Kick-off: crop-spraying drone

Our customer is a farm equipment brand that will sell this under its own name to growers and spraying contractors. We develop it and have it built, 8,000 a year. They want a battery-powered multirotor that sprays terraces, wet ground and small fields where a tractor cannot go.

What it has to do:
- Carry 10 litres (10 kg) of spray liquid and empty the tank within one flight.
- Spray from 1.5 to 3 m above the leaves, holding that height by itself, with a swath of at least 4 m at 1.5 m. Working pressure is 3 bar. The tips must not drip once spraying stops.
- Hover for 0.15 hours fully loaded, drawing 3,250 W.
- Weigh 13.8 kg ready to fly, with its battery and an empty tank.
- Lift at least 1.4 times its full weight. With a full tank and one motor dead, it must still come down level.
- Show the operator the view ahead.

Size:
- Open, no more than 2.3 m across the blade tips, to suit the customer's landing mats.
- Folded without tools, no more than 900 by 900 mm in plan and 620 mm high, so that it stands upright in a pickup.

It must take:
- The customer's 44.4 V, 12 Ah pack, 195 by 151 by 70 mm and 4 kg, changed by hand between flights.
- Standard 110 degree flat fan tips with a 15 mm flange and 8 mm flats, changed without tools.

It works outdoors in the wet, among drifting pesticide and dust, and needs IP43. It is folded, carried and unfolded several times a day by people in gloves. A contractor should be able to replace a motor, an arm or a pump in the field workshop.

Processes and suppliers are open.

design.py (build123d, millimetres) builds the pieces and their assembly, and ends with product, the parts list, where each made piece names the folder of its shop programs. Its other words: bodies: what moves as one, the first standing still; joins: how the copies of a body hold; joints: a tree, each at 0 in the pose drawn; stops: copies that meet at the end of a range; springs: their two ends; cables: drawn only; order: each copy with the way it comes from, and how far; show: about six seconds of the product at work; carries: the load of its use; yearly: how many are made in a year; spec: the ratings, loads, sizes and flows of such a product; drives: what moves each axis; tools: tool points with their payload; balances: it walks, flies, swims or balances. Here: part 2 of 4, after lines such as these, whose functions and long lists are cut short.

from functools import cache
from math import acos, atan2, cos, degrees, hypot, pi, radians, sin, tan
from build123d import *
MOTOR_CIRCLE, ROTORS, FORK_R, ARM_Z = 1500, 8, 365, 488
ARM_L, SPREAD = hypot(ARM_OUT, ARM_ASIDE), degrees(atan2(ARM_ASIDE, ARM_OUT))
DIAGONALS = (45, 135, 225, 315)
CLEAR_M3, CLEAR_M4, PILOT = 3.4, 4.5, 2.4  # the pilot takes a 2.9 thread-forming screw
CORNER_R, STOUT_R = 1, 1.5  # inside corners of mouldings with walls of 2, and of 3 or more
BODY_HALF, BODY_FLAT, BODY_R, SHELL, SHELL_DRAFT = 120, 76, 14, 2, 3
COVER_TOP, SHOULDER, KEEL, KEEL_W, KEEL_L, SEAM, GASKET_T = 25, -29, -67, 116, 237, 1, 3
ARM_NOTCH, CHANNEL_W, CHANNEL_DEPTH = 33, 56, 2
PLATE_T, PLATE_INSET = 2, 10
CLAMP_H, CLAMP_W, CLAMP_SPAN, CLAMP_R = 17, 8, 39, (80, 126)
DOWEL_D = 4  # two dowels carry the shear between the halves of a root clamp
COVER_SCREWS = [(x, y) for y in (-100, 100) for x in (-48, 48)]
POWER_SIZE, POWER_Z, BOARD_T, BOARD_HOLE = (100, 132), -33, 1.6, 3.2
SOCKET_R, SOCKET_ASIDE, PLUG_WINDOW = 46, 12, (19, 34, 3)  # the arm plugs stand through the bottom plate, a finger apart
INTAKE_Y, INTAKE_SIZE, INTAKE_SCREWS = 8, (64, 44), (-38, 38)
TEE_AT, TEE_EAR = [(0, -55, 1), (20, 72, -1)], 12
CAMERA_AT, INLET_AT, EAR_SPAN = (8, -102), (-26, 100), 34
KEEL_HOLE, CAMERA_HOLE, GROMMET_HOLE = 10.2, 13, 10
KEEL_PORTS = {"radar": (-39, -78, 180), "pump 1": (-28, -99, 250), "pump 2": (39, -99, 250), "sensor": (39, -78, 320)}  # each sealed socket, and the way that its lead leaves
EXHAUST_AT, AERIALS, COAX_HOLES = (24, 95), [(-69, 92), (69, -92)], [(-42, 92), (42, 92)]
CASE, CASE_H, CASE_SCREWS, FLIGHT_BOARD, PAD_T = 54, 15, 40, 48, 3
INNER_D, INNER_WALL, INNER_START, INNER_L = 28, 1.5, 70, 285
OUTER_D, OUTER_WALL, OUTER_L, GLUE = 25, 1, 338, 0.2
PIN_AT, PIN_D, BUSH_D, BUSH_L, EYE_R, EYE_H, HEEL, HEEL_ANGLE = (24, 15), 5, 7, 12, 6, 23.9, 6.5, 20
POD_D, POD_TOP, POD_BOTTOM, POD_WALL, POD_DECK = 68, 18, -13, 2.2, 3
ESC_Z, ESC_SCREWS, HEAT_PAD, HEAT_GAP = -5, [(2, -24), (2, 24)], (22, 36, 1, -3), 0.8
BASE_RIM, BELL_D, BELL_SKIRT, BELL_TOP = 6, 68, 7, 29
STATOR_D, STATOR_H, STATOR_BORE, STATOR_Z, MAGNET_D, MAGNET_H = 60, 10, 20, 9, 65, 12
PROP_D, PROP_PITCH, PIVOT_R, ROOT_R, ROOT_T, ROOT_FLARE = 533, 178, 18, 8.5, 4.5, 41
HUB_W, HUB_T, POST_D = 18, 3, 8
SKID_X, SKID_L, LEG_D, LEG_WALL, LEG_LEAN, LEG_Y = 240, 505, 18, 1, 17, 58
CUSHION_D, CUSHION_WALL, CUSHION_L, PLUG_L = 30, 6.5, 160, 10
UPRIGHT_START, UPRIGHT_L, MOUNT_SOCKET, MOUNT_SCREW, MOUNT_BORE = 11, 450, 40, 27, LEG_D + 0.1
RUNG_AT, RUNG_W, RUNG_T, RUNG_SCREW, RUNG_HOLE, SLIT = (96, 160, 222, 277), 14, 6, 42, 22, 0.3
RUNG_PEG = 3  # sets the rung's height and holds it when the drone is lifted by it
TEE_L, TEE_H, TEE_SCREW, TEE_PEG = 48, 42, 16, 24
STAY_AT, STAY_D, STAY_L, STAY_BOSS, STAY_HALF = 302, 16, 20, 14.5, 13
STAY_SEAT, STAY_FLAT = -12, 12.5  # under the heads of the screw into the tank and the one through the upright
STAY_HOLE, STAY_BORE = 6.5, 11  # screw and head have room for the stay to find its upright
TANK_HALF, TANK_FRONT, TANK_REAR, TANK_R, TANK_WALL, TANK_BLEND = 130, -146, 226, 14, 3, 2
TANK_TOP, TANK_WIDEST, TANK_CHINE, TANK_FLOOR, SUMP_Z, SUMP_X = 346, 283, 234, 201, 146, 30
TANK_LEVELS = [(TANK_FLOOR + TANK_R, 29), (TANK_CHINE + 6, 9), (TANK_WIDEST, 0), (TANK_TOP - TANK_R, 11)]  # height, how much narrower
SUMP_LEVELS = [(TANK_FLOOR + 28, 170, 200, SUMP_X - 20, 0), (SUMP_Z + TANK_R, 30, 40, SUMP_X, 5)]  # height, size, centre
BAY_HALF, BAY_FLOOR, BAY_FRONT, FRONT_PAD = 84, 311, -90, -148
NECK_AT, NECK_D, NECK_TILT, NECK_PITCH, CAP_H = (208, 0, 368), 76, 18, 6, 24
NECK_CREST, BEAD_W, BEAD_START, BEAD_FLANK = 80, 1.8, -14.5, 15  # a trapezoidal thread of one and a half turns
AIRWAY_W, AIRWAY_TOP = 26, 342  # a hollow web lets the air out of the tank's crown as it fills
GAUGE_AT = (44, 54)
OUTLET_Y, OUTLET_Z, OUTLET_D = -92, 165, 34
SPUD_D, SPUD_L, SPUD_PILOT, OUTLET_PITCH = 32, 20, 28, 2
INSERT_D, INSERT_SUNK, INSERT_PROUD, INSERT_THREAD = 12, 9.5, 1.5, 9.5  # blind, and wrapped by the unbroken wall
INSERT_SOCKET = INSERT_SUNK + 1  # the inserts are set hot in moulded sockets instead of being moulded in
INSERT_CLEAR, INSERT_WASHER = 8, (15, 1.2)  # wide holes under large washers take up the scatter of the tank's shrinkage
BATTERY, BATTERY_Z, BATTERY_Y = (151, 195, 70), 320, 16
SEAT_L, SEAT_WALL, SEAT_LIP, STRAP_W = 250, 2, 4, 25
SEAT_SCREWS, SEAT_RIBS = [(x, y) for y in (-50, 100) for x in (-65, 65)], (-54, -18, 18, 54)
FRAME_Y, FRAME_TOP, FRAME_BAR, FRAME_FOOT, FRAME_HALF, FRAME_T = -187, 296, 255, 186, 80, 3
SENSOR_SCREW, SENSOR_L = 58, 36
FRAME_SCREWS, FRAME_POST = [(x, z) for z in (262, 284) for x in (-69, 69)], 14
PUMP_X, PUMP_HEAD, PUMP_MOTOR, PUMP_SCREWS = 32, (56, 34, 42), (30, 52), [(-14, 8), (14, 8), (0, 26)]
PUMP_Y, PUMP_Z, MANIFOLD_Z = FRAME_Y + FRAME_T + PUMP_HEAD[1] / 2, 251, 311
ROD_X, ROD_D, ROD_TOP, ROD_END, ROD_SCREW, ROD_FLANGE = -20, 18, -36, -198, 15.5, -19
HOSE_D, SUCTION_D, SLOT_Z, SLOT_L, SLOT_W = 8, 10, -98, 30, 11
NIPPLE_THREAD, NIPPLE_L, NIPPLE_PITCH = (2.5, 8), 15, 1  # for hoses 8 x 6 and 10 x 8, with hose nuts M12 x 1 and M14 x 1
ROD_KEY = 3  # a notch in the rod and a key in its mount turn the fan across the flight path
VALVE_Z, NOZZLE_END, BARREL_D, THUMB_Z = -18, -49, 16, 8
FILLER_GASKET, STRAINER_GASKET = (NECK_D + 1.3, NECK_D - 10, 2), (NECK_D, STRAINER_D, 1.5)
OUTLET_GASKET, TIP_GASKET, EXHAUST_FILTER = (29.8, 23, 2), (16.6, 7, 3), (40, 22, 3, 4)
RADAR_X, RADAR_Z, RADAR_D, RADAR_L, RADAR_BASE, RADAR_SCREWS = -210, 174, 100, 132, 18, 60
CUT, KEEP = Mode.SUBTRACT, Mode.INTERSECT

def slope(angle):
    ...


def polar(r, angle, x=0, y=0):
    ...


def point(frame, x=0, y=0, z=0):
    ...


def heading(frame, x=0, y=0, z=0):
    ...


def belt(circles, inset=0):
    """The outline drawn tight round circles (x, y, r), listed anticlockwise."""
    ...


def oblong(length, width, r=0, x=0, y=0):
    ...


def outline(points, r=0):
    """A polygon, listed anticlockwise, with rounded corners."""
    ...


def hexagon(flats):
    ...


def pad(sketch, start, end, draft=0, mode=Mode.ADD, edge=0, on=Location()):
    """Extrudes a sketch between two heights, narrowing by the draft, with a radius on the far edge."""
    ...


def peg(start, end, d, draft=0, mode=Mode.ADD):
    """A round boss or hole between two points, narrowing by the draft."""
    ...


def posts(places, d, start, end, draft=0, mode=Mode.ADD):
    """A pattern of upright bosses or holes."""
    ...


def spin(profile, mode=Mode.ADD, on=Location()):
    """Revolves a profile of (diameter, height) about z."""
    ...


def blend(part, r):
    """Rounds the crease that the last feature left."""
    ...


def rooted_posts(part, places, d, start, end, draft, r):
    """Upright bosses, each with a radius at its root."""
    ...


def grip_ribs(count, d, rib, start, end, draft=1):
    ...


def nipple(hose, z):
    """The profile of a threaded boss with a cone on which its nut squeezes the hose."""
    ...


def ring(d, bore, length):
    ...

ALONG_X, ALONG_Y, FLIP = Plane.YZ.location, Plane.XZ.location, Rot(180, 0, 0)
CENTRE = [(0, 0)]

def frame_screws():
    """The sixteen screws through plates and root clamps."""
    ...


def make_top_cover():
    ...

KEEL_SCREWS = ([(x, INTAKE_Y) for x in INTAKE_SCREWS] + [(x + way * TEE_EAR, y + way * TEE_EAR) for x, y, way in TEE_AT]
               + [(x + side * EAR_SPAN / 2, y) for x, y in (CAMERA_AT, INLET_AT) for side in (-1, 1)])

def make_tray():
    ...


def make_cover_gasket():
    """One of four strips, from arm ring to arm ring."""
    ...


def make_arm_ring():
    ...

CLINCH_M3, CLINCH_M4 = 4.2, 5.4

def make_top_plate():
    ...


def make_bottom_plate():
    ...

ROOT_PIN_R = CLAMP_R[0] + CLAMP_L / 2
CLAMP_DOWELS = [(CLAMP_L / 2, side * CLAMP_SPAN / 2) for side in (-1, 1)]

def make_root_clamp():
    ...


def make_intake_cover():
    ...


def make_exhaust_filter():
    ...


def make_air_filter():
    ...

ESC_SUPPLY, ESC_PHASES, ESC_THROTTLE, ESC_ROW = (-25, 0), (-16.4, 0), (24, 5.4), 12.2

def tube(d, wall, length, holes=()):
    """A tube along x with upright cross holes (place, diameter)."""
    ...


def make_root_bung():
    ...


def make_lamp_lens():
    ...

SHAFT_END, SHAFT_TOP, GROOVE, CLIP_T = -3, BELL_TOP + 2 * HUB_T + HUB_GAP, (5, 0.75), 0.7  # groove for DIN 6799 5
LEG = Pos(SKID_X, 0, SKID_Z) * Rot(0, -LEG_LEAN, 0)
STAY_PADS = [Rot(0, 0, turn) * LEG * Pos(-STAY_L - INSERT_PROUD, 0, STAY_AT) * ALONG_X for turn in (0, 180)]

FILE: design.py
def make_skid_cushion():
    return tube(CUSHION_D, CUSHION_WALL, CUSHION_L)


def make_skid_plug():
    bore = LEG_D - 2 * LEG_WALL + 0.6
    with BuildPart() as part:
        posts(CENTRE, CUSHION_D - 1, 0, PLUG_L, 1)
        fillet(part.edges().sort_by(Axis.Z)[-1], PLUG_L - 1)
        spin([(0, 0), (bore, 0), (bore, -13), (bore - 2, -15), (0, -15)])
        posts(CENTRE, bore - 6, -15, 4, 2, CUT)
    return part.part


TEE_SCREWS = [(-TEE_SCREW, TEE_SCREW), (TEE_SCREW, TEE_SCREW)]


def make_tee_half():
    with BuildPart() as part:
        peg((-TEE_L / 2, 0, 0), (TEE_L / 2, 0, 0), LEG_D + 6)
        peg((0, 0, 0), (0, TEE_H, 0), LEG_D + 5)
        split(bisect_by=Plane.XY.offset(SLIT))
        pad(outline([(-23, 8), (23, 8), (12.5, TEE_H - 2), (-12.5, TEE_H - 2)], 2), SLIT, 3, 2)
        posts(TEE_SCREWS, 7.4, SLIT, RUNG_T, 2)
        peg((-TEE_L, 0, 0), (TEE_L, 0, 0), LEG_D, mode=CUT)
        peg((0, UPRIGHT_START, 0), (0, TEE_H, 0), LEG_D, mode=CUT)
        posts([(0, 0), (0, TEE_PEG)], 4, LEG_D / 2 + 1, LEG_D / 2 - 2, 3)
        posts(TEE_SCREWS, CLEAR_M3, 0, RUNG_T, mode=CUT)
    return part.part


RUNG_HOLES = [(s * x, 0) for x in (RUNG_SCREW, RUNG_HOLE) for s in (-1, 1)]


def make_rung_half():
    with BuildPart() as part:
        for x in (-LEG_Y, LEG_Y):
            peg((x, -RUNG_W, 0), (x, RUNG_W, 0), LEG_D + 5)
        pad(oblong(2 * LEG_Y + 30, RUNG_W + 3), SLIT, 13, 1, KEEP)
        pad(oblong(2 * LEG_Y, RUNG_W), SLIT, RUNG_T, 2, edge=2.5)
        pad(oblong(2 * LEG_Y - 24, RUNG_W - 4.4), SLIT, RUNG_T - 2.2, 2, CUT)
        for x, y in RUNG_HOLES:
            pad(oblong(7, RUNG_W - 3, 0, x), RUNG_T - 1.5, SLIT if abs(x) > RUNG_HOLE else 0, 1)
        for x in (-LEG_Y, LEG_Y):
            peg((x, -RUNG_W, 0), (x, RUNG_W, 0), LEG_D, mode=CUT)
            posts([(x, 0)], RUNG_PEG, LEG_D / 2 + 0.5, LEG_D / 2 - 2, 2)
        posts(RUNG_HOLES, CLEAR_M3, 0, RUNG_T, mode=CUT)
    return part.part


def make_tank_stay():
    """A collar on the upright, with a stub that is screwed to the tank before the leg goes in."""
    with BuildPart() as part:
        posts(CENTRE, LEG_D + 6, -STAY_HALF, STAY_HALF)
        peg((0, 0, 0), (-STAY_L, 0, 0), STAY_D)
        peg((3 - STAY_L, 0, 0), (-STAY_L, 0, 0), STAY_D + 4)
        peg((0, 0, 0), (STAY_BOSS, 0, 0), 15)
        for way in (1, -1):
            peg((0, 0, 0), (0, STAY_FLAT * way, 0), 9, 3)
            peg((0, 0, 0), (0, STAY_FLAT * way, 0), 3, -0.6, CUT)
        for way in (1, -1):
            posts(CENTRE, LEG_D + GLUE, 0, 14 * way, -0.5, CUT)
        peg((STAY_SEAT, 0, 0), (STAY_BOSS, 0, 0), STAY_BORE, -0.6, CUT)
        peg((STAY_SEAT, 0, 0), (-STAY_L, 0, 0), STAY_HOLE, -0.6, CUT)
    return part.part


# Tank

NECK = Pos(*NECK_AT) * Rot(0, NECK_TILT, 0)


def tank_plan(inset):
    """The tank's plan at its widest, less its edge radius; the sides draw in toward the tail."""
    x, front, rear, corner = TANK_HALF - TANK_R - inset, TANK_FRONT + TANK_R + inset, TANK_REAR - TANK_R - inset, 58 - inset * 0.6
    half = [(x, front), (x, rear - corner), (x - corner, rear)]
    return half + [(-px, py) for px, py in reversed(half)]


@cache
def tank_skin(inset):
    r, crease = TANK_R - inset, TANK_BLEND + inset
    with BuildPart() as belly:
        for z, narrower in TANK_LEVELS:
            with BuildSketch(Plane.XY.offset(z)):
                Polygon(*tank_plan(narrower), align=None)
        loft(ruled=True)
        pad(oblong(2 * (BAY_HALF + TANK_R), 400, TANK_R + 8, 0, BAY_FRONT - TANK_R + 200), TANK_TOP, BAY_FLOOR - TANK_R, mode=CUT, edge=TANK_R + TANK_BLEND)
        offset(amount=r, kind=Kind.ARC)
    with BuildPart() as part:
        for z, across, along, x, y in SUMP_LEVELS:
            with BuildSketch(Plane.XY.offset(z)):
                with Locations((x, y)):
                    Rectangle(across, along)
        loft(ruled=True)
        offset(amount=r, kind=Kind.ARC)
        peg((SUMP_X, 0, OUTLET_Z), (SUMP_X, OUTLET_Y + SPUD_L + inset, OUTLET_Z), OUTLET_D + 2 - 2 * inset)
        blend(part, crease)
        add(belly.part)
        blend(part, crease)
        for place in STAY_PADS:
            pad(belt([(-LEG_Y, 0, 17), (LEG_Y, 0, 17)], inset), -14, -inset, edge=5 - inset, on=place)
            blend(part, crease)
        with BuildLine() as spout:
            FilletPolyline((NECK * Pos(0, 0, -CAP_H - 6)).position, (NECK * Pos(0, 0, -72)).position, (84, 0, 262), radius=42)
        with BuildSketch(Plane(NECK).offset(-CAP_H - 6)):
            Circle(NECK_D / 2 - inset)
        sweep(path=spout.line)
        blend(part, crease)
        add(NECK * Pos(0, 0, -CAP_H - 6) * ring(NECK_D - 2 * inset, 0, CAP_H + 6))
        pad(belt([(0, z, AIRWAY_W / 2) for z in (302, AIRWAY_TOP - AIRWAY_W / 2)], inset), 100, 186, on=ALONG_X)
        blend(part, crease)
        pad(oblong(170 - 2 * inset, 58 - 2 * inset, 14 - inset, 0, 274), -FRONT_PAD - 20, -FRONT_PAD - inset, 2, edge=4 - inset, on=ALONG_Y)
        blend(part, crease)
    return part.part


SUMP_TOP, SUMP_FOOT = (Vector(x - across / 2, 0, z) for z, across, _, x, _ in SUMP_LEVELS)
GAUGE = Plane(SUMP_TOP, x_dir=SUMP_FOOT - SUMP_TOP, z_dir=Vector(0, 1, 0).cross(SUMP_FOOT - SUMP_TOP)).location * Pos(*GAUGE_AT, TANK_R)
# Each insert: its place on the skin and the way that it faces
TANK_INSERTS = ([(point(place, y), heading(place, z=1)) for place in STAY_PADS for y in (-LEG_Y, LEG_Y)]
                + [((x, y, BAY_FLOOR), (0, 0, 1)) for x, y in SEAT_SCREWS] + [((x, FRONT_PAD, z), (0, -1, 0)) for x, z in FRAME_SCREWS] + [(point(GAUGE), heading(GAUGE, z=1))])
INSERTS = [Plane(at, z_dir=way).location for at, way in TANK_INSERTS]
SUMP_HOLE = (SUMP_X, OUTLET_Y + SPUD_L, OUTLET_Z)


def filler_thread(root, crest, width, start, half_turns, mode=Mode.ADD):
    """A bead, or the groove for it, between two diameters; it has this width at its crest and passes +x at the height start."""
    foot = width / 2 + (crest - root) / 2 * slope(BEAD_FLANK)
    with BuildPart() as half:
        with BuildLine() as path:
            Helix(NECK_PITCH, NECK_PITCH / 2, root / 2)
        with BuildSketch(Plane.XZ) as section:
            Polygon((root / 2, -foot), (crest / 2, -width / 2), (crest / 2, width / 2), (root / 2, foot), align=None)
        sweep(section.sketch, path.line, is_frenet=True)
    for k in half_turns:
        add(Pos(0, 0, start + k * NECK_PITCH / 2) * Rot(0, 0, 180 * k) * half.part, mode=mode)


def neck_thread():
    filler_thread(NECK_D - 1, NECK_CREST, BEAD_W, BEAD_START, range(3))


def make_tank():
    """Its origin is the middle of the filler's mouth."""
    with BuildPart() as level:
        add(tank_skin(0))
        add(tank_skin(TANK_WALL), mode=CUT)
        for place in INSERTS:
            with BuildSketch() as boss:
                Circle(INSERT_D / 2 + TANK_WALL)
            pad(boss.sketch, -1, -INSERT_SOCKET - TANK_WALL, edge=TANK_WALL, on=place)
            add(place * FLIP * ring(INSERT_D, 0, INSERT_SOCKET), mode=CUT)
        peg(SUMP_HOLE, Vector(SUMP_HOLE) + (0, TANK_WALL + 1, 0), SPUD_PILOT, mode=CUT)
    with BuildPart() as part:
        add(level.part.transform_shape(Matrix(NECK.inverse().wrapped.Transformation())))
        neck_thread()
    return part.part


CAP_ROOF, CAP_SEAL, CAP_BORE, STRAINER_SEAL, STRAINER_T = 2.5, 1.6, NECK_D + 0.9, 1.2, 1
CAP_GROOVE, GROOVE_W, CAP_RELIEF = NECK_CREST + 0.9, 2.4, (-8.5, -4.5)  # cut on the lathe in place of an unscrewing core
GROOVE_START = BEAD_START - STRAINER_SEAL - STRAINER_T + 0.4  # the gaskets hold the cap up against the bead
CAP_RIM, RELIEF_D = CAP_SEAL + CAP_ROOF - CAP_H, CAP_GROOVE + 0.2
RELIEF_CHAMFER = 2.5  # the thread runs out into its relief on a blunt edge


@cache
def filler_cap_moulding():
    top = CAP_SEAL + CAP_ROOF
    with BuildPart() as part:
        spin([(6, CAP_RIM), (NECK_D + 9, CAP_RIM), (NECK_D + 8.2, top - 1.5), (NECK_D + 5, top), (6, top)])
        grip_ribs(18, NECK_D + 8, 3.6, CAP_RIM, top - 3, 1.5)
        spin([(0, CAP_RIM), (CAP_GROOVE + 0.1, CAP_RIM), (CAP_BORE + 0.4, CAP_RIM + 1.8), (CAP_BORE, CAP_SEAL), (0, CAP_SEAL)], CUT)
    return part.part


def make_filler_cap():
    """Heights from the strainer's flange."""
    low, high = CAP_RELIEF
    with BuildPart() as part:
        add(filler_cap_moulding())
        spin([(0, low - RELIEF_CHAMFER), (RELIEF_D - 2 * RELIEF_CHAMFER, low - RELIEF_CHAMFER), (RELIEF_D, low), (RELIEF_D, high), (0, high)], CUT)
        filler_thread(CAP_BORE - 1, CAP_GROOVE, GROOVE_W, GROOVE_START, [k + 0.25 for k in range(-3, 3)], CUT)
    return part.part


def make_filler_gasket():
    return ring(*FILLER_GASKET)


def make_strainer_gasket():
    return ring(*STRAINER_GASKET)


SPUD_CORE, SPUD_NOSE, OUTLET_SKIRT, OUTLET_TOP = SPUD_D - OUTLET_PITCH, -5, -15, CAP_SEAL + CAP_ROOF
OUTLET_TAP = SPUD_NOSE + 3  # the tap's lead goes past the spud's thread


def make_outlet_spud():
    """Spin welded into the sump; heights from its mouth."""
    with BuildPart() as part:
        spin([(20, 0), (20, -2.5), (24, -2.5), (24.6, -SPUD_L - 5), (SPUD_PILOT - 0.4, -SPUD_L - 5), (SPUD_PILOT - 0.2, -SPUD_L), (OUTLET_D, -SPUD_L), (OUTLET_D - 0.1, 2 - SPUD_L),
              (SPUD_D + 0.14, 2 - SPUD_L), (SPUD_D - 0.14, SPUD_NOSE - 1), (SPUD_CORE - 0.4, SPUD_NOSE), (SPUD_CORE - 0.5, 0)])
    return part.part


@cache
def outlet_cap_moulding():
    top = OUTLET_TOP
    with BuildPart() as part:
        spin([(SPUD_D + 1, OUTLET_SKIRT), (OUTLET_D + 5, OUTLET_SKIRT), (OUTLET_D + 4, top - 2), (OUTLET_D, top), *nipple(SUCTION_D, top), (5.6, top + NIPPLE_L),
              (5.8, top + 6), (8.6, top + 4), (8.8, CAP_SEAL), (SPUD_CORE, CAP_SEAL), (SPUD_CORE + 0.3, OUTLET_SKIRT + 1.3)])
        grip_ribs(10, OUTLET_D + 4.6, 4.4, OUTLET_SKIRT, top - 3, 1.8)
    return part.part


def make_outlet_cap():
    """Heights from the spud's mouth; the suction hose goes on its nipple."""
    with BuildPart() as part:
        add(outlet_cap_moulding())
        posts(CENTRE, SPUD_D, OUTLET_SKIRT, OUTLET_TAP, mode=CUT)
    return part.part


def make_outlet_gasket():
    return ring(*OUTLET_GASKET)


SEAT_FLOOR, SEAT_FRONT = BAY_FLOOR + INSERT_PROUD, BATTERY_Y - BATTERY[1] / 2 - 0.5
SEAT_H = BATTERY_Z + BATTERY[2] - SEAT_FLOOR


def seat_trough(inset):
    lean, wall = SEAT_H * slope(1), SEAT_WALL - inset
    with BuildPart() as part:
        pad(oblong(BATTERY[0] + 1 + 2 * (lean + wall), 300 + 2 * wall, 3 + wall, 0, SEAT_FRONT - lean + 150), SEAT_H, inset, 1, edge=1 + wall)
    return part.part


def seat_tail():
    tail = SEAT_FRONT + SEAT_L
    with BuildPart() as part:
        pad(outline([(tail, 0), (tail + 60, 0), (tail + 60, SEAT_H + 1), (tail - 24, SEAT_H + 1), (tail - 3, SEAT_H - 20)]), -110, 110, on=ALONG_X)
    return part.part


def make_battery_seat():
    """A trough open at the tail, from which the battery slides in; heights from its underside."""
    rib, lip = BATTERY_Z - SEAT_FLOOR, BATTERY_Y + BATTERY[1] / 2 + 1.7
    nose, tail = SEAT_FRONT + 3, SEAT_FRONT + SEAT_L - 2
    with BuildPart() as grid:
        for x in SEAT_RIBS:  # the battery rides on ribs, behind a low lip; ramps lead it over the lip
            pad(oblong(2.2, tail - nose, 0.8, x, (nose + tail) / 2), 1, rib + SEAT_LIP, 2)
        pad(outline([(nose, rib), (lip, rib), (lip, SEAT_H), (nose, SEAT_H)]), -70, 70, mode=CUT, on=ALONG_X)
        pad(outline([(lip + 3, rib + SEAT_LIP), (tail, SEAT_WALL + 1.5 * CORNER_R), (tail, SEAT_H), (lip + 3, SEAT_H)]), -70, 70, mode=CUT, on=ALONG_X)
        pad(oblong(140, 2.4, 0.8, 0, lip), 1, rib + SEAT_LIP, 2)
        fillet(grid.edges(Select.NEW).filter_by(Plane.XY, reverse=True), CORNER_R)
    with BuildPart() as part:
        add(seat_trough(0) - seat_trough(SEAT_WALL))
        add(seat_tail(), mode=CUT)
        add(grid.part)
        blend(part, CORNER_R)
        posts(SEAT_SCREWS, INSERT_CLEAR, 0, SEAT_WALL, mode=CUT)
    return part.part


def make_pump_frame():
    """Drawn as seen from the nose, heights toward the tank as negative z."""
    back = FRAME_Y - FRONT_PAD + INSERT_PROUD
    with BuildPart() as part:
        pad(outline([(-64, FRAME_FOOT), (64, FRAME_FOOT), (FRAME_HALF, FRAME_TOP), (-FRAME_HALF, FRAME_TOP)], 4), 0, -FRAME_T, 2)
        posts(FRAME_SCREWS, FRAME_POST + 2 * STOUT_R + 0.6, 0, -FRAME_T, 2)
        pad(outline([(-56, FRAME_FOOT + 12), (56, FRAME_FOOT + 12), (64, FRAME_BAR - 3), (-64, FRAME_BAR - 3)], 5), -FRAME_T, 0, 2, CUT)
        pad(oblong(2 * FRAME_HALF - 10, 3, 0, 0, FRAME_TOP - 1.5), 0, 8, 1)
        fillet(part.edges().sort_by_distance((0, FRAME_TOP - 3, 0))[0], CORNER_R)
        pad(oblong(3.6, 8, 0, SENSOR_SCREW, FRAME_TOP), 8, 2.5, 1, CUT, edge=CORNER_R)
        pad(oblong(120, 3, 1, 0, FRAME_FOOT + 6), -1, -30, 0.8)
        blend(part, STOUT_R)
        rooted_posts(part, FRAME_SCREWS, FRAME_POST, -1, back, 0.8, STOUT_R)
        posts(FRAME_SCREWS, INSERT_CLEAR + 0.2, 0, back, 0.5, CUT)
        posts([(s * PUMP_X + x, PUMP_Z + z) for s in (-1, 1) for x, z in PUMP_SCREWS], CLEAR_M3, 0, -FRAME_T, mode=CUT)
    return part.part


MANIFOLD_DROP, MANIFOLD_END = PUMP_Z + PUMP_HEAD[2] - MANIFOLD_Z, 52
PORT_D, STEM_L, STEM_SEAL = 10, 8, -4
STEM = [(0, 0), (9.8, 0), (9.8, STEM_SEAL + 0.7), (8.4, STEM_SEAL + 0.7), (8.4, STEM_SEAL - 0.7), (9.8, STEM_SEAL - 0.7), (9.8, 0.8 - STEM_L), (9, -STEM_L), (0, -STEM_L)]  # groove for an O-ring 8 x 1


def make_manifold():
    """Leads the liquid from the sensor down into both pumps."""
    with BuildPart() as part:
        peg((-PUMP_X - 9, 0, 0), (MANIFOLD_END, 0, 0), 13.6)
        for x in (-PUMP_X, PUMP_X):
            peg((x - 9, 0, 0), (x + 9, 0, 0), 16)
            posts([(x, 0)], 14, 0, MANIFOLD_DROP)
            spin(STEM, on=Pos(x, 0, MANIFOLD_DROP))
            posts([(x, 0)], 5.6, MANIFOLD_DROP - STEM_L, 0, 0.5, CUT)
        peg((MANIFOLD_END, 0, 0), (-PUMP_X - 6, 0, 0), PORT_D + 0.06, 0.5, CUT)
        peg((MANIFOLD_END, 0, 0), (MANIFOLD_END - 1.5, 0, 0), PORT_D + 0.8, 20, CUT)
    return part.part


# Drop rods and nozzles

def make_rod_mount():
    with BuildPart() as part:
        pad(belt([(0, -ROD_SCREW, 4.5), (0, 0, 10), (0, ROD_SCREW, 4.5), (0, 0, 10)]), POD_BOTTOM, ROD_FLANGE)
        spin([(0, POD_BOTTOM), (ROD_D, POD_BOTTOM), (ROD_D, ROD_TOP + 4), (ROD_D + 5, ROD_TOP + 2), (ROD_D + 5, ROD_TOP - 14), (0, ROD_TOP - 14)])
        posts(CENTRE, ROD_D + GLUE, ROD_TOP, ROD_TOP - 14, -0.5, CUT)
        posts(CENTRE, 13, ROD_TOP, POD_BOTTOM - 4, 1, CUT)
        pad(oblong(3, ROD_KEY - 0.2, 0, 0.8 - ROD_D / 2), ROD_TOP + 0.5, ROD_TOP - 2.5, 1)
        posts([(0, -ROD_SCREW), (0, ROD_SCREW)], CLEAR_M3, POD_BOTTOM, ROD_FLANGE, mode=CUT)
    return part.part


def hose_slot(grow=0, x=0):
    return belt([(x + side * (SLOT_L - SLOT_W) / 2, 0, SLOT_W / 2 + grow) for side in (-1, 1)])


def make_drop_rod():
    """Lies along x from its lower end; the hose enters by the slot."""
    with BuildPart() as part:
        add(tube(ROD_D, LEG_WALL, ROD_TOP - ROD_END))
        pad(hose_slot(0, SLOT_Z - ROD_END), 0, ROD_D, mode=CUT)
        posts([(THUMB_Z, 0)], CLEAR_M3, 0, -ROD_D, mode=CUT)
        pad(belt([(ROD_TOP - ROD_END + x, 0, ROD_KEY / 2) for x in (-3, 3)]), 0, ROD_D, mode=CUT)
    return part.part


# Anti-drip valve, lengths outward from the nozzle's axis. A spring holds a diaphragm on the inner tube up to 0.65 bar; two turns of the knob let it off, and the air out.
VALVE_FLANGE, VALVE_THREAD, VALVE_END, VALVE_PITCH, PLUG_TOP = 8, 11, 16.7, 1.5, 14
VALVE_TAP, VALVE_ROOM, VALVE_ROOF, VALVE_RING = 20, 22.5, 28.6, (14, 10.5, 5)
BLEED_D, BLEED_PITCH, BLEED_TURNS, BLEED_BORE, BLEED_END, BLEED_SPIGOT = 8, 1, 2, 4.6, 35.6, 6.6
VALVE_SPRING, SPRING_WIRE, SPRING_FOOT, SPRING_FITTED, SPRING_FREE = 4.2, 0.5, VALVE_END + 1.9, 11.4, 13.7
NOZZLE_TOP, FEED_Z, INSERT_FACE = PLUG_TOP + NIPPLE_L, VALVE_Z + 4, 7.4
UPPER_BORE = [(0, NOZZLE_TOP), (4.1, NOZZLE_TOP), (3.3, FEED_Z - 1), (0, FEED_Z - 1)]
LOWER_BORE = [(0, VALVE_Z + 1.6), (3.5, VALVE_Z + 1.6), (4.3, NOZZLE_END + 9), (8.8, NOZZLE_END + 9), (9, NOZZLE_END), (0, NOZZLE_END)]
LUG_Z, LUG_D, LUG_REACH, CAP_TURN = 7, 3.6, 10, 80  # bayonet


def valve_ways(mode):
    """From the upper bore into the ring under the diaphragm, and from the inner tube to the lower bore."""
    spin([(5, VALVE_END), (11, VALVE_END), (10.8, VALVE_THREAD - 1), (5.2, VALVE_THREAD - 1)], mode, Pos(0, 0, VALVE_Z) * ALONG_X)
    peg((VALVE_THREAD, 0, FEED_Z), (0, 0, FEED_Z), 2.7, 0.6, mode)
    peg((VALVE_END, 0, VALVE_Z), (0, 0, VALVE_Z), 3, 0.6, mode)


def make_nozzle_body():
    with BuildPart() as part:
        spin([(0, NOZZLE_TOP), *nipple(HOSE_D, PLUG_TOP)[::-1], (14.7, PLUG_TOP), (15.6, PLUG_TOP - 0.5), (15.6, 0), (ROD_D, 0), (ROD_D, -2), (10, -2),
              (10, NOZZLE_END + 12), (BARREL_D, NOZZLE_END + 12), (BARREL_D, NOZZLE_END + 1.2), (12, NOZZLE_END), (0, NOZZLE_END)])
        for way in (1, -1):
            peg((0, way * 6, NOZZLE_END + LUG_Z), (0, way * LUG_REACH, NOZZLE_END + LUG_Z), LUG_D, 1)
        spin([(0, -3), (7, -3), (13.8, 0), (13.8, 5.5), (20, 5.5), (20, VALVE_FLANGE), (13.8, VALVE_FLANGE), (13.8, VALVE_THREAD), (BARREL_D, VALVE_THREAD),
              (BARREL_D, VALVE_END - 0.7), (BARREL_D - 1.4, VALVE_END), (0, VALVE_END)], on=Pos(0, 0, VALVE_Z) * ALONG_X)
        spin(UPPER_BORE, CUT)
        spin(LOWER_BORE, CUT)
        valve_ways(CUT)
        peg((INSERT_FACE - 4, 0, THUMB_Z), (ROD_D / 2, 0, THUMB_Z), 4, mode=CUT)  # blind, for the thumb screw's insert
    return part.part


@cache
def valve_cap_moulding():
    core = BARREL_D - VALVE_PITCH
    with BuildPart() as part:
        spin([(BARREL_D + 1, VALVE_FLANGE), (23, VALVE_FLANGE), (22, VALVE_ROOF - 1), (19.5, VALVE_ROOF), (BLEED_D - BLEED_PITCH, VALVE_ROOF), (BLEED_D - BLEED_PITCH + 0.15, VALVE_ROOM),
              (core, VALVE_ROOM), (core + 0.3, VALVE_FLANGE + 1.1)])
        grip_ribs(8, 22.2, 3.4, VALVE_FLANGE, VALVE_ROOF - 2, 1.8)
    return part.part


def make_valve_cap():
    """Seats on the body's flange, and clamps the diaphragm's rim through a ring."""
    with BuildPart() as part:
        add(valve_cap_moulding())
        posts(CENTRE, BARREL_D, VALVE_FLANGE, VALVE_TAP, mode=CUT)
        posts(CENTRE, BLEED_D, VALVE_ROOM, VALVE_ROOF, mode=CUT)
    return part.part


def make_valve_seal():
    """The diaphragm: a rim, a thin web, and a button with a pilot for the spring."""
    return turned([(0, 0), (14.2, 0), (14.2, 1), (10.8, 1), (10.4, 0.8), (6.4, 0.8), (6, 2), (3, 2), (2.6, 3.5), (0, 3.5)])


BLEED_COLLAR, BLEED_THREAD = VALVE_ROOM - BLEED_TURNS * BLEED_PITCH, VALVE_ROOM + 1


def make_bleed_screw():
    """Holds the spring. It goes into the cap from inside, and its collar keeps it there."""
    relief = BLEED_D - 1.3
    return turned([(BLEED_BORE + 0.2, BLEED_COLLAR - 1), (9.6, BLEED_COLLAR - 1), (9.6, BLEED_COLLAR), (relief, BLEED_COLLAR), (relief, BLEED_THREAD), (BLEED_D, BLEED_THREAD),
                   (BLEED_D, VALVE_ROOF - 0.7), (BLEED_SPIGOT, VALVE_ROOF), (BLEED_SPIGOT, BLEED_END), (3.8, BLEED_END), (3.6, BLEED_END - 4), (0, BLEED_END - 4),
                   (0, SPRING_FOOT + SPRING_FITTED), (BLEED_BORE - 0.1, SPRING_FOOT + SPRING_FITTED)])


def make_bleed_knob():
    """Welded on the screw; it seats on the cap when the valve is set for spraying."""
    with BuildPart() as part:
        spin([(BLEED_SPIGOT + 0.1, 0), (16.6, 0), (16.4, 3.5), (12, 4), (11, BLEED_END - VALVE_ROOF), (BLEED_SPIGOT, BLEED_END - VALVE_ROOF)])
        grip_ribs(6, 15.6, 3.6, 0, 3.4, 3)
    return part.part


TIP_SEAL, TIP_FLANGE, TIP_D, TIP_FLATS, CAP_SKIRT = 2.6, 2.5, 12.1, 8, -14  # the flange and flats of a standard flat fan tip
CAP_DETENT, CAP_RAMP = 0.3, 0.6  # each lug runs up a ramp and drops into a pocket


def bayonet_window(turn, reach=16):
    with BuildPart() as part:
        for y in (0, reach):
            grow = y * slope(0.5)
            end, pocket, top = 7.8 + grow, 0.1 - LUG_Z - LUG_D / 2 - grow, 2.5 - LUG_Z + grow
            with BuildSketch(Plane.XZ.offset(y)):
                Polygon((-end, pocket), (-5, pocket), (-4.2, pocket + CAP_DETENT), (-3.2, pocket + CAP_DETENT), (4, pocket - CAP_RAMP), (end, pocket - CAP_RAMP), (end, top), (-end, top), align=None)
        loft(ruled=True)
    return Rot(0, 0, turn) * part.part


def tip_section(play=0):
    with BuildSketch() as sketch:
        Circle((TIP_D + play) / 2)
        Rectangle(2 * TIP_D, TIP_FLATS + play, mode=KEEP)
    return sketch.sketch


def make_nozzle_cap():
    """A quarter-turn cap; it holds a flat fan tip by its 15 mm flange and keys its flats, so that the fan lies across the flight path."""
    lip = TIP_SEAL + TIP_FLANGE
    with BuildPart() as part:
        spin([(BARREL_D + 1.4, CAP_SKIRT), (24.4, CAP_SKIRT), (23.4, lip + 1.5), (21.4, lip + 2.5), (0, lip + 2.5), (0, lip), (BARREL_D + 0.1, lip), (BARREL_D + 0.5, CAP_SKIRT + 0.5)])
        posts([(-12.4, 0), (12.4, 0)], 4.6, CAP_SKIRT, lip, 1.8)
        pad(tip_section(0.25), lip, lip + 2.5, mode=CUT, on=Rot(0, 0, -CAP_TURN / 2))
        for turn in (0, 180):
            add(bayonet_window(turn), mode=CUT)
        pad(oblong(2 * LUG_REACH + 0.8, LUG_D + 0.8), CAP_SKIRT, -LUG_Z, 1, CUT, on=Rot(0, 0, 90 + CAP_TURN / 2))
    return part.part


def make_tip_gasket():
    return ring(*TIP_GASKET)


# Radar

RADAR = Pos(RADAR_X, 0, RADAR_Z) * Rot(0, -90, 0)
RADAR_FEET = [polar(RADAR_SCREWS / 2, a) for a in (0, 120, 240)]
SCANNER_FEET = [polar(13, a) for a in (60, 180, 300)]
RADOME_SCREWS, RADAR_LEAD, RADAR_FLOOR, RADAR_SPIGOT = (0, 120, 240), (-33, 0), 2, 95.5
BLIND_THREAD, BLIND_HOLE = 6.5, 8  # no hole passes the radome's seal
BRACKET = Rot(0, 0, 180) * LEG * Pos(RUNG_T, 0, RUNG_AT[1]) * ALONG_X
BRACKET_POSTS = [(x, y) for y in (0, RUNG_AT[2] - RUNG_AT[1]) for x in (-RUNG_HOLE, RUNG_HOLE)]


@cache
def radome_moulding():
    with BuildPart() as part:
        posts(CENTRE, RADAR_D + 1, RADAR_BASE, RADAR_L, 0.6)
        fillet(part.edges().sort_by(Axis.Z)[-1], 14)
        offset(amount=-2.5, openings=part.faces().sort_by(Axis.Z)[0])
        spin([(18, RADAR_L), (19, RADAR_L - 0.7), (41, RADAR_L - 0.7), (42, RADAR_L)], CUT)
    return part.part


def make_radome():
    with BuildPart() as part:
        add(radome_moulding())
        for a in RADOME_SCREWS:
            peg((*polar(45, a), RADAR_BASE + 5), (*polar(52, a), RADAR_BASE + 5), CLEAR_M3, mode=CUT)
    return part.part


SEAL_Z, SEAL_D, SEAL_W, SPIGOT_TOP = RADAR_BASE + 11, 92.7, 2.8, RADAR_BASE + 15  # groove for an O-ring 92 x 2


@cache
def radar_base_casting():
    with BuildPart() as part:
        spin([(0, 0), (RADAR_D - 8, 0), (RADAR_D, 4), (RADAR_D + 1, RADAR_BASE + 0.5), (RADAR_SPIGOT + 1.4, RADAR_BASE + 0.5), (RADAR_SPIGOT + 0.6, SPIGOT_TOP),
              (89.4, SPIGOT_TOP), (87.6, 4), (84, RADAR_FLOOR), (0, RADAR_FLOOR)])
        posts(RADAR_FEET, 8, 1, BLIND_HOLE + 3, 3)
        for a in RADOME_SCREWS:
            pad(oblong(11, 8.6, 3, 41.5), 1, RADAR_BASE + 9, 1.5, on=Rot(0, 0, a))
        posts([RADAR_LEAD], GROMMET_HOLE, 0, 3, 2, CUT)
    return part.part


def blind_thread(at, way):
    spin([(0, -1), (3, -1), (3, BLIND_THREAD), (2.5, BLIND_THREAD), (2.5, BLIND_HOLE), (0, BLIND_HOLE + 0.75)], CUT, Plane(at, z_dir=way).location)

def make_radar_base():
    with BuildPart() as part:
        add(radar_base_casting())
        spin([(RADAR_SPIGOT, RADAR_BASE), (104, RADAR_BASE), (104, SPIGOT_TOP), (RADAR_SPIGOT - 1.6, SPIGOT_TOP), (RADAR_SPIGOT, SPIGOT_TOP - 0.8), (RADAR_SPIGOT, SEAL_Z + SEAL_W / 2),
              (SEAL_D, SEAL_Z + SEAL_W / 2), (SEAL_D, SEAL_Z - SEAL_W / 2), (RADAR_SPIGOT, SEAL_Z - SEAL_W / 2)], CUT)
        for x, y in RADAR_FEET:
            blind_thread((x, y, 0), (0, 0, 1))
        posts(SCANNER_FEET, CLEAR_M3, 0, RADAR_FLOOR, mode=CUT)
        for a in RADOME_SCREWS:
            blind_thread((*polar(RADAR_SPIGOT / 2, a), RADAR_BASE + 5), polar(-1, a))
    return part.part


RADAR_FACE = BRACKET.inverse() * RADAR


def make_radar_bracket():
    """Four posts stand on two rungs and carry an upright plate."""
    with BuildPart() as webs:
        posts(BRACKET_POSTS, 7, 0, 40, -1)
        for x in (-RUNG_HOLE, RUNG_HOLE):
            pad(oblong(3.4, BRACKET_POSTS[2][1], 0, x, BRACKET_POSTS[2][1] / 2), 40, 0, 0.6)
            fillet(webs.edges(Select.NEW).filter_by(Plane.XY, reverse=True), STOUT_R)
        split(bisect_by=Plane(RADAR_FACE).offset(-1), keep=Keep.BOTTOM)
    with BuildPart() as part:
        pad(outline([(-24, -26), (-12, -36), (70, -29), (70, 29), (-12, 36), (-24, 26)], 4), 0, -3, LEG_LEAN + 1, on=RADAR_FACE)
        add(webs.part)
        blend(part, CORNER_R)
        peg(RADAR_FACE.position + (0, 0, 8), RADAR_FACE.position - (0, 0, 10), 33.6, -1, CUT)  # room for the scanner's screw heads
        posts(BRACKET_POSTS, PILOT, 0, 7.5, 0.6, CUT)
        posts(BRACKET_POSTS[2:], 3.4, 10, 40, -1, CUT)
        for x, y in RADAR_FEET:
            at = (RADAR_FACE * Pos(x, y, -1.5)).position
            peg(at - (0, 0, 2.6), at + (0, 0, 2.6), 4.2, mode=CUT)
    return part.part


# Standard parts

def button_screw(d, length):
    """ISO 7380"""
    with BuildPart() as part:
        spin([(0, -length), (0.78 * d, -length), (d, 0.12 * d - length), (d, 0), (1.9 * d, 0), (1.9 * d, 0.1 * d), (1.6 * d, 0.32 * d), (0.9 * d, 0.55 * d), (0, 0.55 * d)])
        pad(hexagon(0.62 * d), 0.2 * d, 0.55 * d, mode=CUT)
    return part.part


def tapping_screw(length):
    with BuildPart() as part:
        spin([(0, -length), (0.6, -length), (2.9, 2.3 - length), (2.9, 0), (5.5, 0), (5.5, 1.4), (3.6, 2.4), (0, 2.4)])
        for size in ((2.8, 0.7), (0.7, 2.8)):
            pad(oblong(*size), 1.1, 2.4, mode=CUT)
    return part.part


def lock_nut(d, flats):
    """ISO 10511"""
    with BuildPart() as part:
        pad(hexagon(flats), 0, 0.8 * d)
        posts(CENTRE, flats - 0.3, 0.8 * d, d + 1, 14)
        posts(CENTRE, d, 0, d + 1, mode=CUT)
    return part.part


def turned(profile):
    with BuildPart() as part:
        spin(profile)
    return part.part


def clinch_nut(d, shank, body, high):
    return turned([(d, -0.9), (shank, -0.9), (shank, 0), (body, 0), (body, high), (d, high)])


def make_tank_insert():
    """The melt fills its two grooves and its knurl, which is 0.4 over the socket; both are left out"""
    floor = INSERT_PROUD - INSERT_THREAD
    return turned([(0, -INSERT_SUNK), (INSERT_D, -INSERT_SUNK), (INSERT_D, INSERT_PROUD), (5, INSERT_PROUD), (5, floor), (0, floor)])


def plain_nut(d, flats, high):
    with BuildPart() as part:
        pad(hexagon(flats), 0, high)
        posts(CENTRE, d, 0, high, mode=CUT)
    return part.part


def washer_screw(d, length, washer, thickness):
    """A button head screw with its captive washer."""
    with BuildPart() as part:
        add(Pos(0, 0, thickness) * button_screw(d, length))
        posts(CENTRE, washer, 0, thickness)
    return part.part


def make_fan_tip():
    with BuildPart() as part:
        pad(tip_section(), 0, 10.5)
        spin([(0, 0), (TIP_D + 1, 0), (TIP_D + 1, 7.2), (9, 10.5), (0, 10.5)], KEEP)
        posts(CENTRE, 15, 0, TIP_FLANGE)
        spin([(0, 0), (5, 0), (5, 7), (1, 8.6), (1, 10.5), (0, 10.5)], CUT)
        pad(outline([(0, 8.8), (0.7, 10.5), (-0.7, 10.5)]), -TIP_D, TIP_D, mode=CUT, on=ALONG_X)
    return part.part


def make_hose_grommet():
    """Lines the slot of a drop rod, and is bent round it."""
    with BuildPart() as part:
        for grow, d, wall in ((0.1, ROD_D, LEG_WALL + 0.5), (1.2, ROD_D + 4, 2)):
            with BuildPart(mode=Mode.ADD):
                add(Pos(-SLOT_L, 0) * tube(d, wall, 2 * SLOT_L))
                pad(hose_slot(grow), 0, ROD_D, mode=KEEP)
        pad(hose_slot(-1.2), 0, ROD_D, mode=CUT)
    return part.part


def make_hose_nut(hose):
    return turned([(hose + 4, 0), (hose + 6.5, 0), (hose + 6.5, 12), (hose + 4.5, 13), (hose + 0.1, 13), (hose + 0.1, 6.5), (hose + 4, 6.5)])


def make_shaft_clip():
    with BuildPart() as part:
        add(ring(11, GROOVE[0], CLIP_T))
        pad(outline([(0, -2), (6, -3), (6, 3), (0, 2)]), 0, CLIP_T, mode=CUT)
    return part.part


def make_grommet():
    return turned([(4, -1.5), (14, -1.5), (14, 0), (GROMMET_HOLE, 0), (GROMMET_HOLE, SHELL), (14, SHELL), (14, SHELL + 1.5), (4, SHELL + 1.5)])


def make_cable_tie():
    with BuildPart() as part:
        add(ring(6, 4, 2.5))
        pad(oblong(4, 4.4, 0, 4.3), 0, 4)
    return part.part


CLIP_EYE = (12, -15.5)


def make_hose_clip():
    x, z = CLIP_EYE
    with BuildPart() as part:
        pad(oblong(21, 10, 2, x / 2 - 0.5), 0, -1.5)
        pad(oblong(6, 3, 0, x), -1, z)
        peg((x - 3, 0, z), (x + 3, 0, z), HOSE_D + 4)
        peg((x - 3, 0, z), (x + 3, 0, z), HOSE_D + 1.4, mode=CUT)
        posts(CENTRE, CLEAR_M4, 0, -1.5, mode=CUT)
    return part.part


# Bought units

def make_stator():
    """24 slots with their windings."""
    with BuildPart() as part:
        with BuildSketch():
            Circle(STATOR_D / 2)
            Circle(STATOR_BORE / 2, mode=CUT)
            with PolarLocations(STATOR_D / 2, 24):
                Rectangle(3, 1.6, mode=CUT)
        extrude(amount=STATOR_H)
        spin([(37, 0), (39, -2.5), (54, -2.5), (56, 0), (56, STATOR_H), (54, STATOR_H + 2.5), (39, STATOR_H + 2.5), (37, STATOR_H)])
    return part.part


def make_magnet_ring():
    """28 magnets in a steel ring."""
    with BuildPart() as part:
        with BuildSketch():
            Circle(MAGNET_D / 2)
            Circle(STATOR_D / 2 + 0.4, mode=CUT)
            with PolarLocations(STATOR_D / 2, 28):
                Rectangle(3, 1.2, mode=CUT)
        extrude(amount=MAGNET_H)
    return part.part


def block(length, width, high, r=0, edge=0):
    with BuildPart() as part:
        pad(oblong(length, width, r), 0, high, edge=edge)
    return part.part


SOCKET_H, PLUG_H = 11, 14
PLUG_KEY = [(-6, -2), (5, -2), (6, -1), (6, 1), (5, 2), (-6, 2)]


def make_arm_socket():
    with BuildPart() as part:
        pad(oblong(14, 5.6), 0, SOCKET_H)
        pad(outline(PLUG_KEY), 2, SOCKET_H, mode=CUT)
    return part.part


def make_arm_plug():
    with BuildPart() as part:
        pad(oblong(14, 5.6, 1), 0, PLUG_H)
        pad(outline([(x, 1.02 * y) for x, y in PLUG_KEY]), 0, -5.5)
    return part.part


BULLET_H, KEEL_SOCKET_H, KEEL_PLUG = 6, 11, (20, -16.5)
# M8 contacts to IEC 61076-2-104: the pumps have three and the 12 V units four, so that neither plug enters the other's socket
THREE_POLES, FOUR_POLES, POLE_D, POLE_L = [(-1.7, 0), (1.7, 0), (0, 1.7)], [(-1.7, -0.5), (1.7, -0.5), (-1.1, 1.45), (1.1, 1.45)], 1, 3


def make_phase_socket():
    return turned([(0, -BOARD_T), (2.1, -BOARD_T), (2.1, 0), (3, 0), (3, BULLET_H), (2, BULLET_H), (2, 0.5), (0, 0.5)])


def make_phase_plug():
    with BuildPart() as part:
        spin([(0, -5), (1.4, -5), (2.04, -4.5), (2.04, 0), (3.4, 0), (3.4, 3.2), (0, 3.2)])
        peg((0, 0, 1.6), (5, 0, 1.6), 3)
    return part.part


def m8_socket(poles):
    """Goes in from above; heights from the keel's underside."""
    with BuildPart() as part:
        spin([(8, -6), (10, -6), (10, SHELL), (13, SHELL), (13, SHELL + 3), (8, SHELL + 3), (8, KEEL_SOCKET_H), (0, KEEL_SOCKET_H), (0, 0), (8, 0)])
        posts(poles, POLE_D, 0, POLE_L, mode=CUT)
    return part.part


def m8_plug(poles):
    reach, z = KEEL_PLUG
    with BuildPart() as part:
        spin([(0, -1), (8, -1), (8, -6), (10, -6), (10, -12), (9, -12), (9, z - 3), (6, z - 4.5), (0, z - 4.5)])
        peg((0, 0, z), (reach, 0, z), 8.4, 3)
        posts(poles, POLE_D, -1, POLE_L - 1)
    return part.part


def make_keel_socket():
    return m8_socket(FOUR_POLES)


def make_keel_plug():
    return m8_plug(FOUR_POLES)


def make_pump_socket():
    return m8_socket(THREE_POLES)


def make_pump_plug():
    return m8_plug(THREE_POLES)


def make_aerial():
    return turned([(0, -58), (5, -58), (8, -55), (10, -4), (12, -3), (12, 0), (6, 0), (6, 7), (0, 7)])


def make_satellite_receiver():
    """Its stand lifts the patch antenna through the top plate."""
    top = CLAMP_H + COVER_TOP - CHANNEL_DEPTH - SHELL - 0.6
    with BuildPart() as part:
        pad(oblong(36, 30, 6), 0, 2)
        posts(CENTRE, 16, 2, top - 12)
        pad(oblong(44, 30, 7), top - 12, top, edge=1.5)
    return part.part


INLET_L, INLET_H, MAIN_PLUG_L = 50, 20, 22


def make_battery_socket():
    with BuildPart() as part:
        pad(oblong(46, INLET_L + 12, 4, 0, INLET_L / 2 - 6), 0, -INLET_H, edge=2)
        pad(oblong(22, 10, 3, 0, -INLET_H / 2), -INLET_L, 12 - INLET_L, mode=CUT, on=ALONG_Y)
        posts([(-EAR_SPAN / 2, 0), (EAR_SPAN / 2, 0)], 7, -2.5, -INLET_H, mode=CUT)
        posts([(-EAR_SPAN / 2, 0), (EAR_SPAN / 2, 0)], CLEAR_M3, 0, -2.5, mode=CUT)
    return part.part


def make_battery_plug():
    with BuildPart() as part:
        pad(oblong(22.06, 10.06, 3.03), 0, 11.5, on=ALONG_Y)
        pad(oblong(28, 16, 4), 0, -MAIN_PLUG_L, 3, on=ALONG_Y)
    return part.part


def make_battery():
    width, length, high = BATTERY
    with BuildPart() as part:
        pad(oblong(width, length, 8), 0, high, edge=4)
        for x in (-45, 0, 45):
            pad(oblong(24, length - 50, 6, x), high - 1.5, high, mode=CUT)
        with BuildSketch(Plane.XY.offset(20)) as handle:
            add(oblong(110, 70, 14, 0, length / 2))
            add(oblong(90, 50, 6, 0, length / 2), mode=CUT)
        extrude(handle.sketch, 10)
    return part.part


def make_battery_strap():
    foot = BATTERY[0] / 2 + 0.5 + SEAT_WALL
    top = foot + SEAT_H * slope(1)
    with BuildPart() as part:
        for t, mode in ((1.2, Mode.ADD), (0, CUT)):
            pad(outline([(-foot - t, -t), (foot + t, -t), (top + t, SEAT_H + t), (-top - t, SEAT_H + t)], t), -STRAP_W / 2, STRAP_W / 2, mode=mode, on=ALONG_Y)
    return part.part


def make_camera():
    with BuildPart() as part:
        pad(oblong(24, 24, 3), 0, -22, edge=2)
        pad(belt([(-EAR_SPAN / 2, 0, 4), (EAR_SPAN / 2, 0, 4)]), 0, -2.5)
        peg((0, -12, -12), (0, -18, -12), 14)
        peg((0, -17, -12), (0, -18, -12), 10, mode=CUT)
        posts([(-EAR_SPAN / 2, 0), (EAR_SPAN / 2, 0)], CLEAR_M3, 0, -2.5, mode=CUT)
    return part.part


TEE_PORT, TEE_DROP = 20, -7


def make_hose_tee():
    ports = [(-TEE_PORT, 0, TEE_DROP), (TEE_PORT, 0, TEE_DROP), (0, TEE_PORT, TEE_DROP)]
    with BuildPart() as part:
        pad(oblong(14, 14, 2), 0, 2 * TEE_DROP)
        pad(belt([(0, 0, 5), (TEE_EAR, TEE_EAR, 4)]), 0, -2.5)
        for port in ports:
            peg((0, 0, TEE_DROP), port, 13)
        peg(ports[0], ports[1], HOSE_D, mode=CUT)
        peg((0, 0, TEE_DROP), ports[2], 4, mode=CUT)
        peg((0, 8, TEE_DROP), ports[2], HOSE_D, mode=CUT)
        posts([(TEE_EAR, TEE_EAR)], CLEAR_M3, 0, -2.5, mode=CUT)
    return part.part


PUMP_OUTLET = -22


def make_pump():
    (width, depth, high), (d, length) = PUMP_HEAD, PUMP_MOTOR
    with BuildPart() as part:
        pad(oblong(width, depth, 5), 0, high, edge=2)
        posts(CENTRE, d, 0, -length)
        posts([(PUMP_OUTLET, 0)], 11.6, 0, -10)
        posts([(PUMP_OUTLET, 0)], HOSE_D, 0, -10, mode=CUT)
        posts(CENTRE, PORT_D, high, high - 10, mode=CUT)
        posts(CENTRE, 4.06, -length, 14, mode=CUT)
        for x, z in PUMP_SCREWS:
            peg((x, -depth / 2, z), (x, 8 - depth / 2, z), 3, mode=CUT)
    return part.part


def make_liquid_sensor():
    floor, front = FRAME_TOP - MANIFOLD_Z, FRAME_Y - 8 - PUMP_Y
    with BuildPart() as part:
        pad(oblong(SENSOR_L, 28, 3, SENSOR_L / 2), floor, 11, edge=2)
        pad(oblong(16, 16, 2, 8, front + 8), floor, floor + 9)
        spin(STEM, on=ALONG_X)
        peg((-STEM_L, 0, 0), (SENSOR_L, 0, 0), 6, mode=CUT)
        peg((SENSOR_L - 10, 0, 0), (SENSOR_L, 0, 0), SUCTION_D, mode=CUT)
        posts([(SENSOR_SCREW - MANIFOLD_END, front + 3.5)], 3, floor, floor + 7.5, mode=CUT)
    return part.part


def mesh_basket(flange, thick, d, depth):
    """The mesh is drawn as windows"""
    with BuildPart() as part:
        spin([(0, -depth), (0.85 * d, -depth), (d, 0), (flange, 0), (flange, thick), (d - 2, thick), (0.85 * d - 2, 1 - depth), (0, 1 - depth)])
        posts([polar(d / 4.4, a) for a in DIAGONALS], d / 4, -depth, 1 - depth, mode=CUT)
    return part.part


def make_vent_valve():
    return turned([(1.5, -1.2), (9, -1.2), (9, 0), (6, 0), (6, CAP_ROOF), (14, CAP_ROOF), (10, CAP_ROOF + 2), (1.5, CAP_ROOF + 2)])


SCANNER_H, SCANNER_TOP, ANTENNA_SCREWS = 16, 24, [(-12, 0), (12, 0)]


def make_scanner_stator():
    with BuildPart() as part:
        spin([(0, 0), (34, 0), (34, SCANNER_H), (10, SCANNER_H), (10, SCANNER_TOP - 2), (0, SCANNER_TOP - 2)])
        posts(SCANNER_FEET, 3, 0, 8, mode=CUT)
    return part.part


def make_scanner_rotor():
    with BuildPart() as part:
        spin([(10.06, SCANNER_H + 0.2), (34, SCANNER_H + 0.2), (34, SCANNER_TOP), (10.06, SCANNER_TOP)])
        posts(ANTENNA_SCREWS, 3, SCANNER_H, SCANNER_TOP, mode=CUT)
    return part.part


def make_radar_antenna():
    with BuildPart() as part:
        posts(CENTRE, 40, 0, 3)
        pad(oblong(8, 76, 2), 3, 92)
        posts(ANTENNA_SCREWS, CLEAR_M3, 0, 3, mode=CUT)
    return part.part


# Places. Arms are counted anticlockwise from +x.

BODY = Pos(0, 0, ARM_Z)
RAYS = [BODY * Rot(0, 0, a) for a in DIAGONALS]
FORKS = [ray * Pos(FORK_R, 0) for ray in RAYS]
SIDES = [-1, 1] * 4
HEADINGS = [DIAGONALS[i // 2] + side * SPREAD for i, side in enumerate(SIDES)]
ARMS = [FORKS[i // 2] * Rot(0, 0, side * SPREAD) for i, side in enumerate(SIDES)]
PINS = [arm * Pos(PIN_AT[0], side * PIN_AT[1]) for arm, side in zip(ARMS, SIDES)]
PODS = [arm * Pos(ARM_L, 0) for arm in ARMS]
MOTORS = [pod * Pos(0, 0, POD_TOP) for pod in PODS]
BLADE_HEADING = -40
BELLS = [motor * Rot(0, 0, BLADE_HEADING - heading) for motor, heading in zip(MOTORS, HEADINGS)]
ROOTS = [bell * Rot(0, 0, turn) * Pos(PIVOT_R, 0, BELL_TOP + HUB_T) for bell in BELLS for turn in (0, 180)]
SPRAYING, PORT_SIDE = (0, 3, 4, 7), (3, 4)
NOZZLES = [PODS[i] * Pos(ROD_X, 0, ROD_END) for i in SPRAYING]
VALVES = [nozzle * Pos(0, 0, VALVE_Z) * ALONG_X for nozzle in NOZZLES]
TIPS = [nozzle * Pos(0, 0, NOZZLE_END) * FLIP for nozzle in NOZZLES]
HALVES = [Location(), Rot(0, 0, 180)]
LEGS = [half * LEG for half in HALVES]
UPRIGHTS = [leg * Pos(0, y) for leg in LEGS for y in (-LEG_Y, LEG_Y)]
RUNGS = [leg * Pos(0, 0, t) * ALONG_X for leg, count in zip(LEGS, (2, 4)) for t in RUNG_AT[:count]]
LEG_CLAMPS = [at * ALONG_X * Pos(x, y) for at in UPRIGHTS for x, y in TEE_SCREWS] + [at * Pos(x, 0) for at in RUNGS for x in (-RUNG_SCREW, RUNG_SCREW)]
SKID_ENDS = [leg * Rot(0, 0, turn) * Pos(SKID_L / 2, 0) for leg in LEGS for turn in (90, -90)]
STAYS = [upright * Pos(0, 0, STAY_AT) for upright in UPRIGHTS]
COLLARS = [stay * Rot(0, 0, 180 * k) * ALONG_Y for k, stay in enumerate(STAYS)]
PUMPS = [Pos(x, PUMP_Y, PUMP_Z) for x in (-PUMP_X, PUMP_X)]
OUTLET = Pos(SUMP_X, OUTLET_Y, OUTLET_Z) * ALONG_Y
CAP = NECK * Pos(0, 0, STRAINER_SEAL + STRAINER_T)
UNDER = BODY * Pos(0, 0, KEEL)
POWER = BODY * Pos(0, 0, POWER_Z + BOARD_T)
SOCKETS = [RAYS[i // 2] * Pos(SOCKET_R, side * SOCKET_ASIDE, POWER_Z + BOARD_T) for i, side in enumerate(SIDES)]
DECK = BODY * Pos(0, 0, -CLAMP_H)
CONTROLLER = DECK * Pos(0, 0, PAD_T) * Rot(0, 0, 180)
HOSE_TEES = [UNDER * Pos(x, y) * Rot(0, 0, 90 - 90 * way) for x, y, way in TEE_AT]
SENSOR = Pos(MANIFOLD_END, PUMP_Y, MANIFOLD_Z)
PORTS = {name: UNDER * Pos(x, y) * Rot(0, 0, turn) for name, (x, y, turn) in KEEL_PORTS.items()}
SIGNAL_PORTS, PUMP_PORTS = [PORTS["radar"], PORTS["sensor"]], [PORTS["pump 1"], PORTS["pump 2"]]
AERIAL_FEET = [BODY * Pos(x, y, SHOULDER) for x, y in AERIALS]
BULLETS = [pod * Pos(ESC_PHASES[0], k * ESC_ROW, ESC_Z + BOARD_T) for pod in PODS for k in (-1, 0, 1)]
SCANNER = RADAR * Pos(0, 0, RADAR_FLOOR)


def lift(z):
    return Pos(0, 0, z)


if __name__ == "__main__":
    m3x8, tap_short, nut_m3 = button_screw(3, 8), tapping_screw(9.5), lock_nut(3, 5.5)
    lens = make_lamp_lens()

    def copies(piece, places):
        return [place * piece for place in places]

    assembly = Compound(children=[
        DECK * lift(-PLATE_T) * make_bottom_plate(),  # Bottom plate-1
        BODY * lift(CLAMP_H) * make_top_plate(),  # Top plate-1
        *copies(make_root_clamp(), [ray * Pos(CLAMP_R[0], 0) * way * lift(-CLAMP_H) for way in (Location(), FLIP) for ray in RAYS]),  # Root clamp
        *copies(ring(DOWEL_D, 0, 32), [ray * Pos(CLAMP_R[0] + x, y, -16) for ray in RAYS for x, y in CLAMP_DOWELS]),  # Clamp dowel
        *copies(make_root_bung(), [ray * Pos(INNER_START, 0) * ALONG_X for ray in RAYS]),  # Root bung
        *copies(ring(3, 0, 32), [ray * Pos(ROOT_PIN_R, 0, -16) for ray in RAYS]),  # Root pin
        *copies(button_screw(4, 40), [BODY * Pos(x, y, CLAMP_H + PLATE_T) for x, y in frame_screws() if abs(y) > abs(x)]),  # Frame screw, nylon patch
        *copies(button_screw(4, 45), [BODY * Pos(x, y, CLAMP_H + PLATE_T) for x, y in frame_screws() if abs(x) > abs(y)]),  # Mount screw, nylon patch
        *copies(clinch_nut(4, CLINCH_M4, 7.9, 2), [DECK * Pos(x, y, -PLATE_T) * FLIP for x, y in frame_screws() if abs(y) > abs(x)]),  # Frame nut
        *copies(clinch_nut(3, CLINCH_M3, 6.3, 1.5), [BODY * Pos(x, y, CLAMP_H) * FLIP for x, y in COVER_SCREWS]),  # Cover nut
        BODY * make_top_cover(),  # Top cover-1
        *copies(m3x8, [BODY * Pos(x, y, CLAMP_H + PLATE_T + SHELL) for x, y in COVER_SCREWS]),  # Cover screw, nylon patch
        BODY * make_tray(),  # Tray-1
        *copies(make_cover_gasket(), [BODY * Rot(0, 0, 90 * k) * lift(-SEAM) for k in range(4)]),  # Cover gasket
        *copies(make_arm_ring(), [ray * Pos(138.1, 0) * ALONG_X for ray in RAYS]),  # Arm ring
        UNDER * Pos(0, INTAKE_Y) * FLIP * make_intake_cover(),  # Intake cover-1
        UNDER * Pos(0, INTAKE_Y) * FLIP * make_air_filter(),  # Air filter-1
        *copies(tap_short, [UNDER * Pos(x, y, -2.5) * FLIP for x, y in KEEL_SCREWS]),  # Keel screw
        UNDER * Pos(*EXHAUST_AT, SHELL) * make_exhaust_filter(),  # Exhaust filter-1
        *copies(make_keel_socket(), SIGNAL_PORTS),  # Keel socket
        *copies(make_pump_socket(), PUMP_PORTS),  # Pump socket
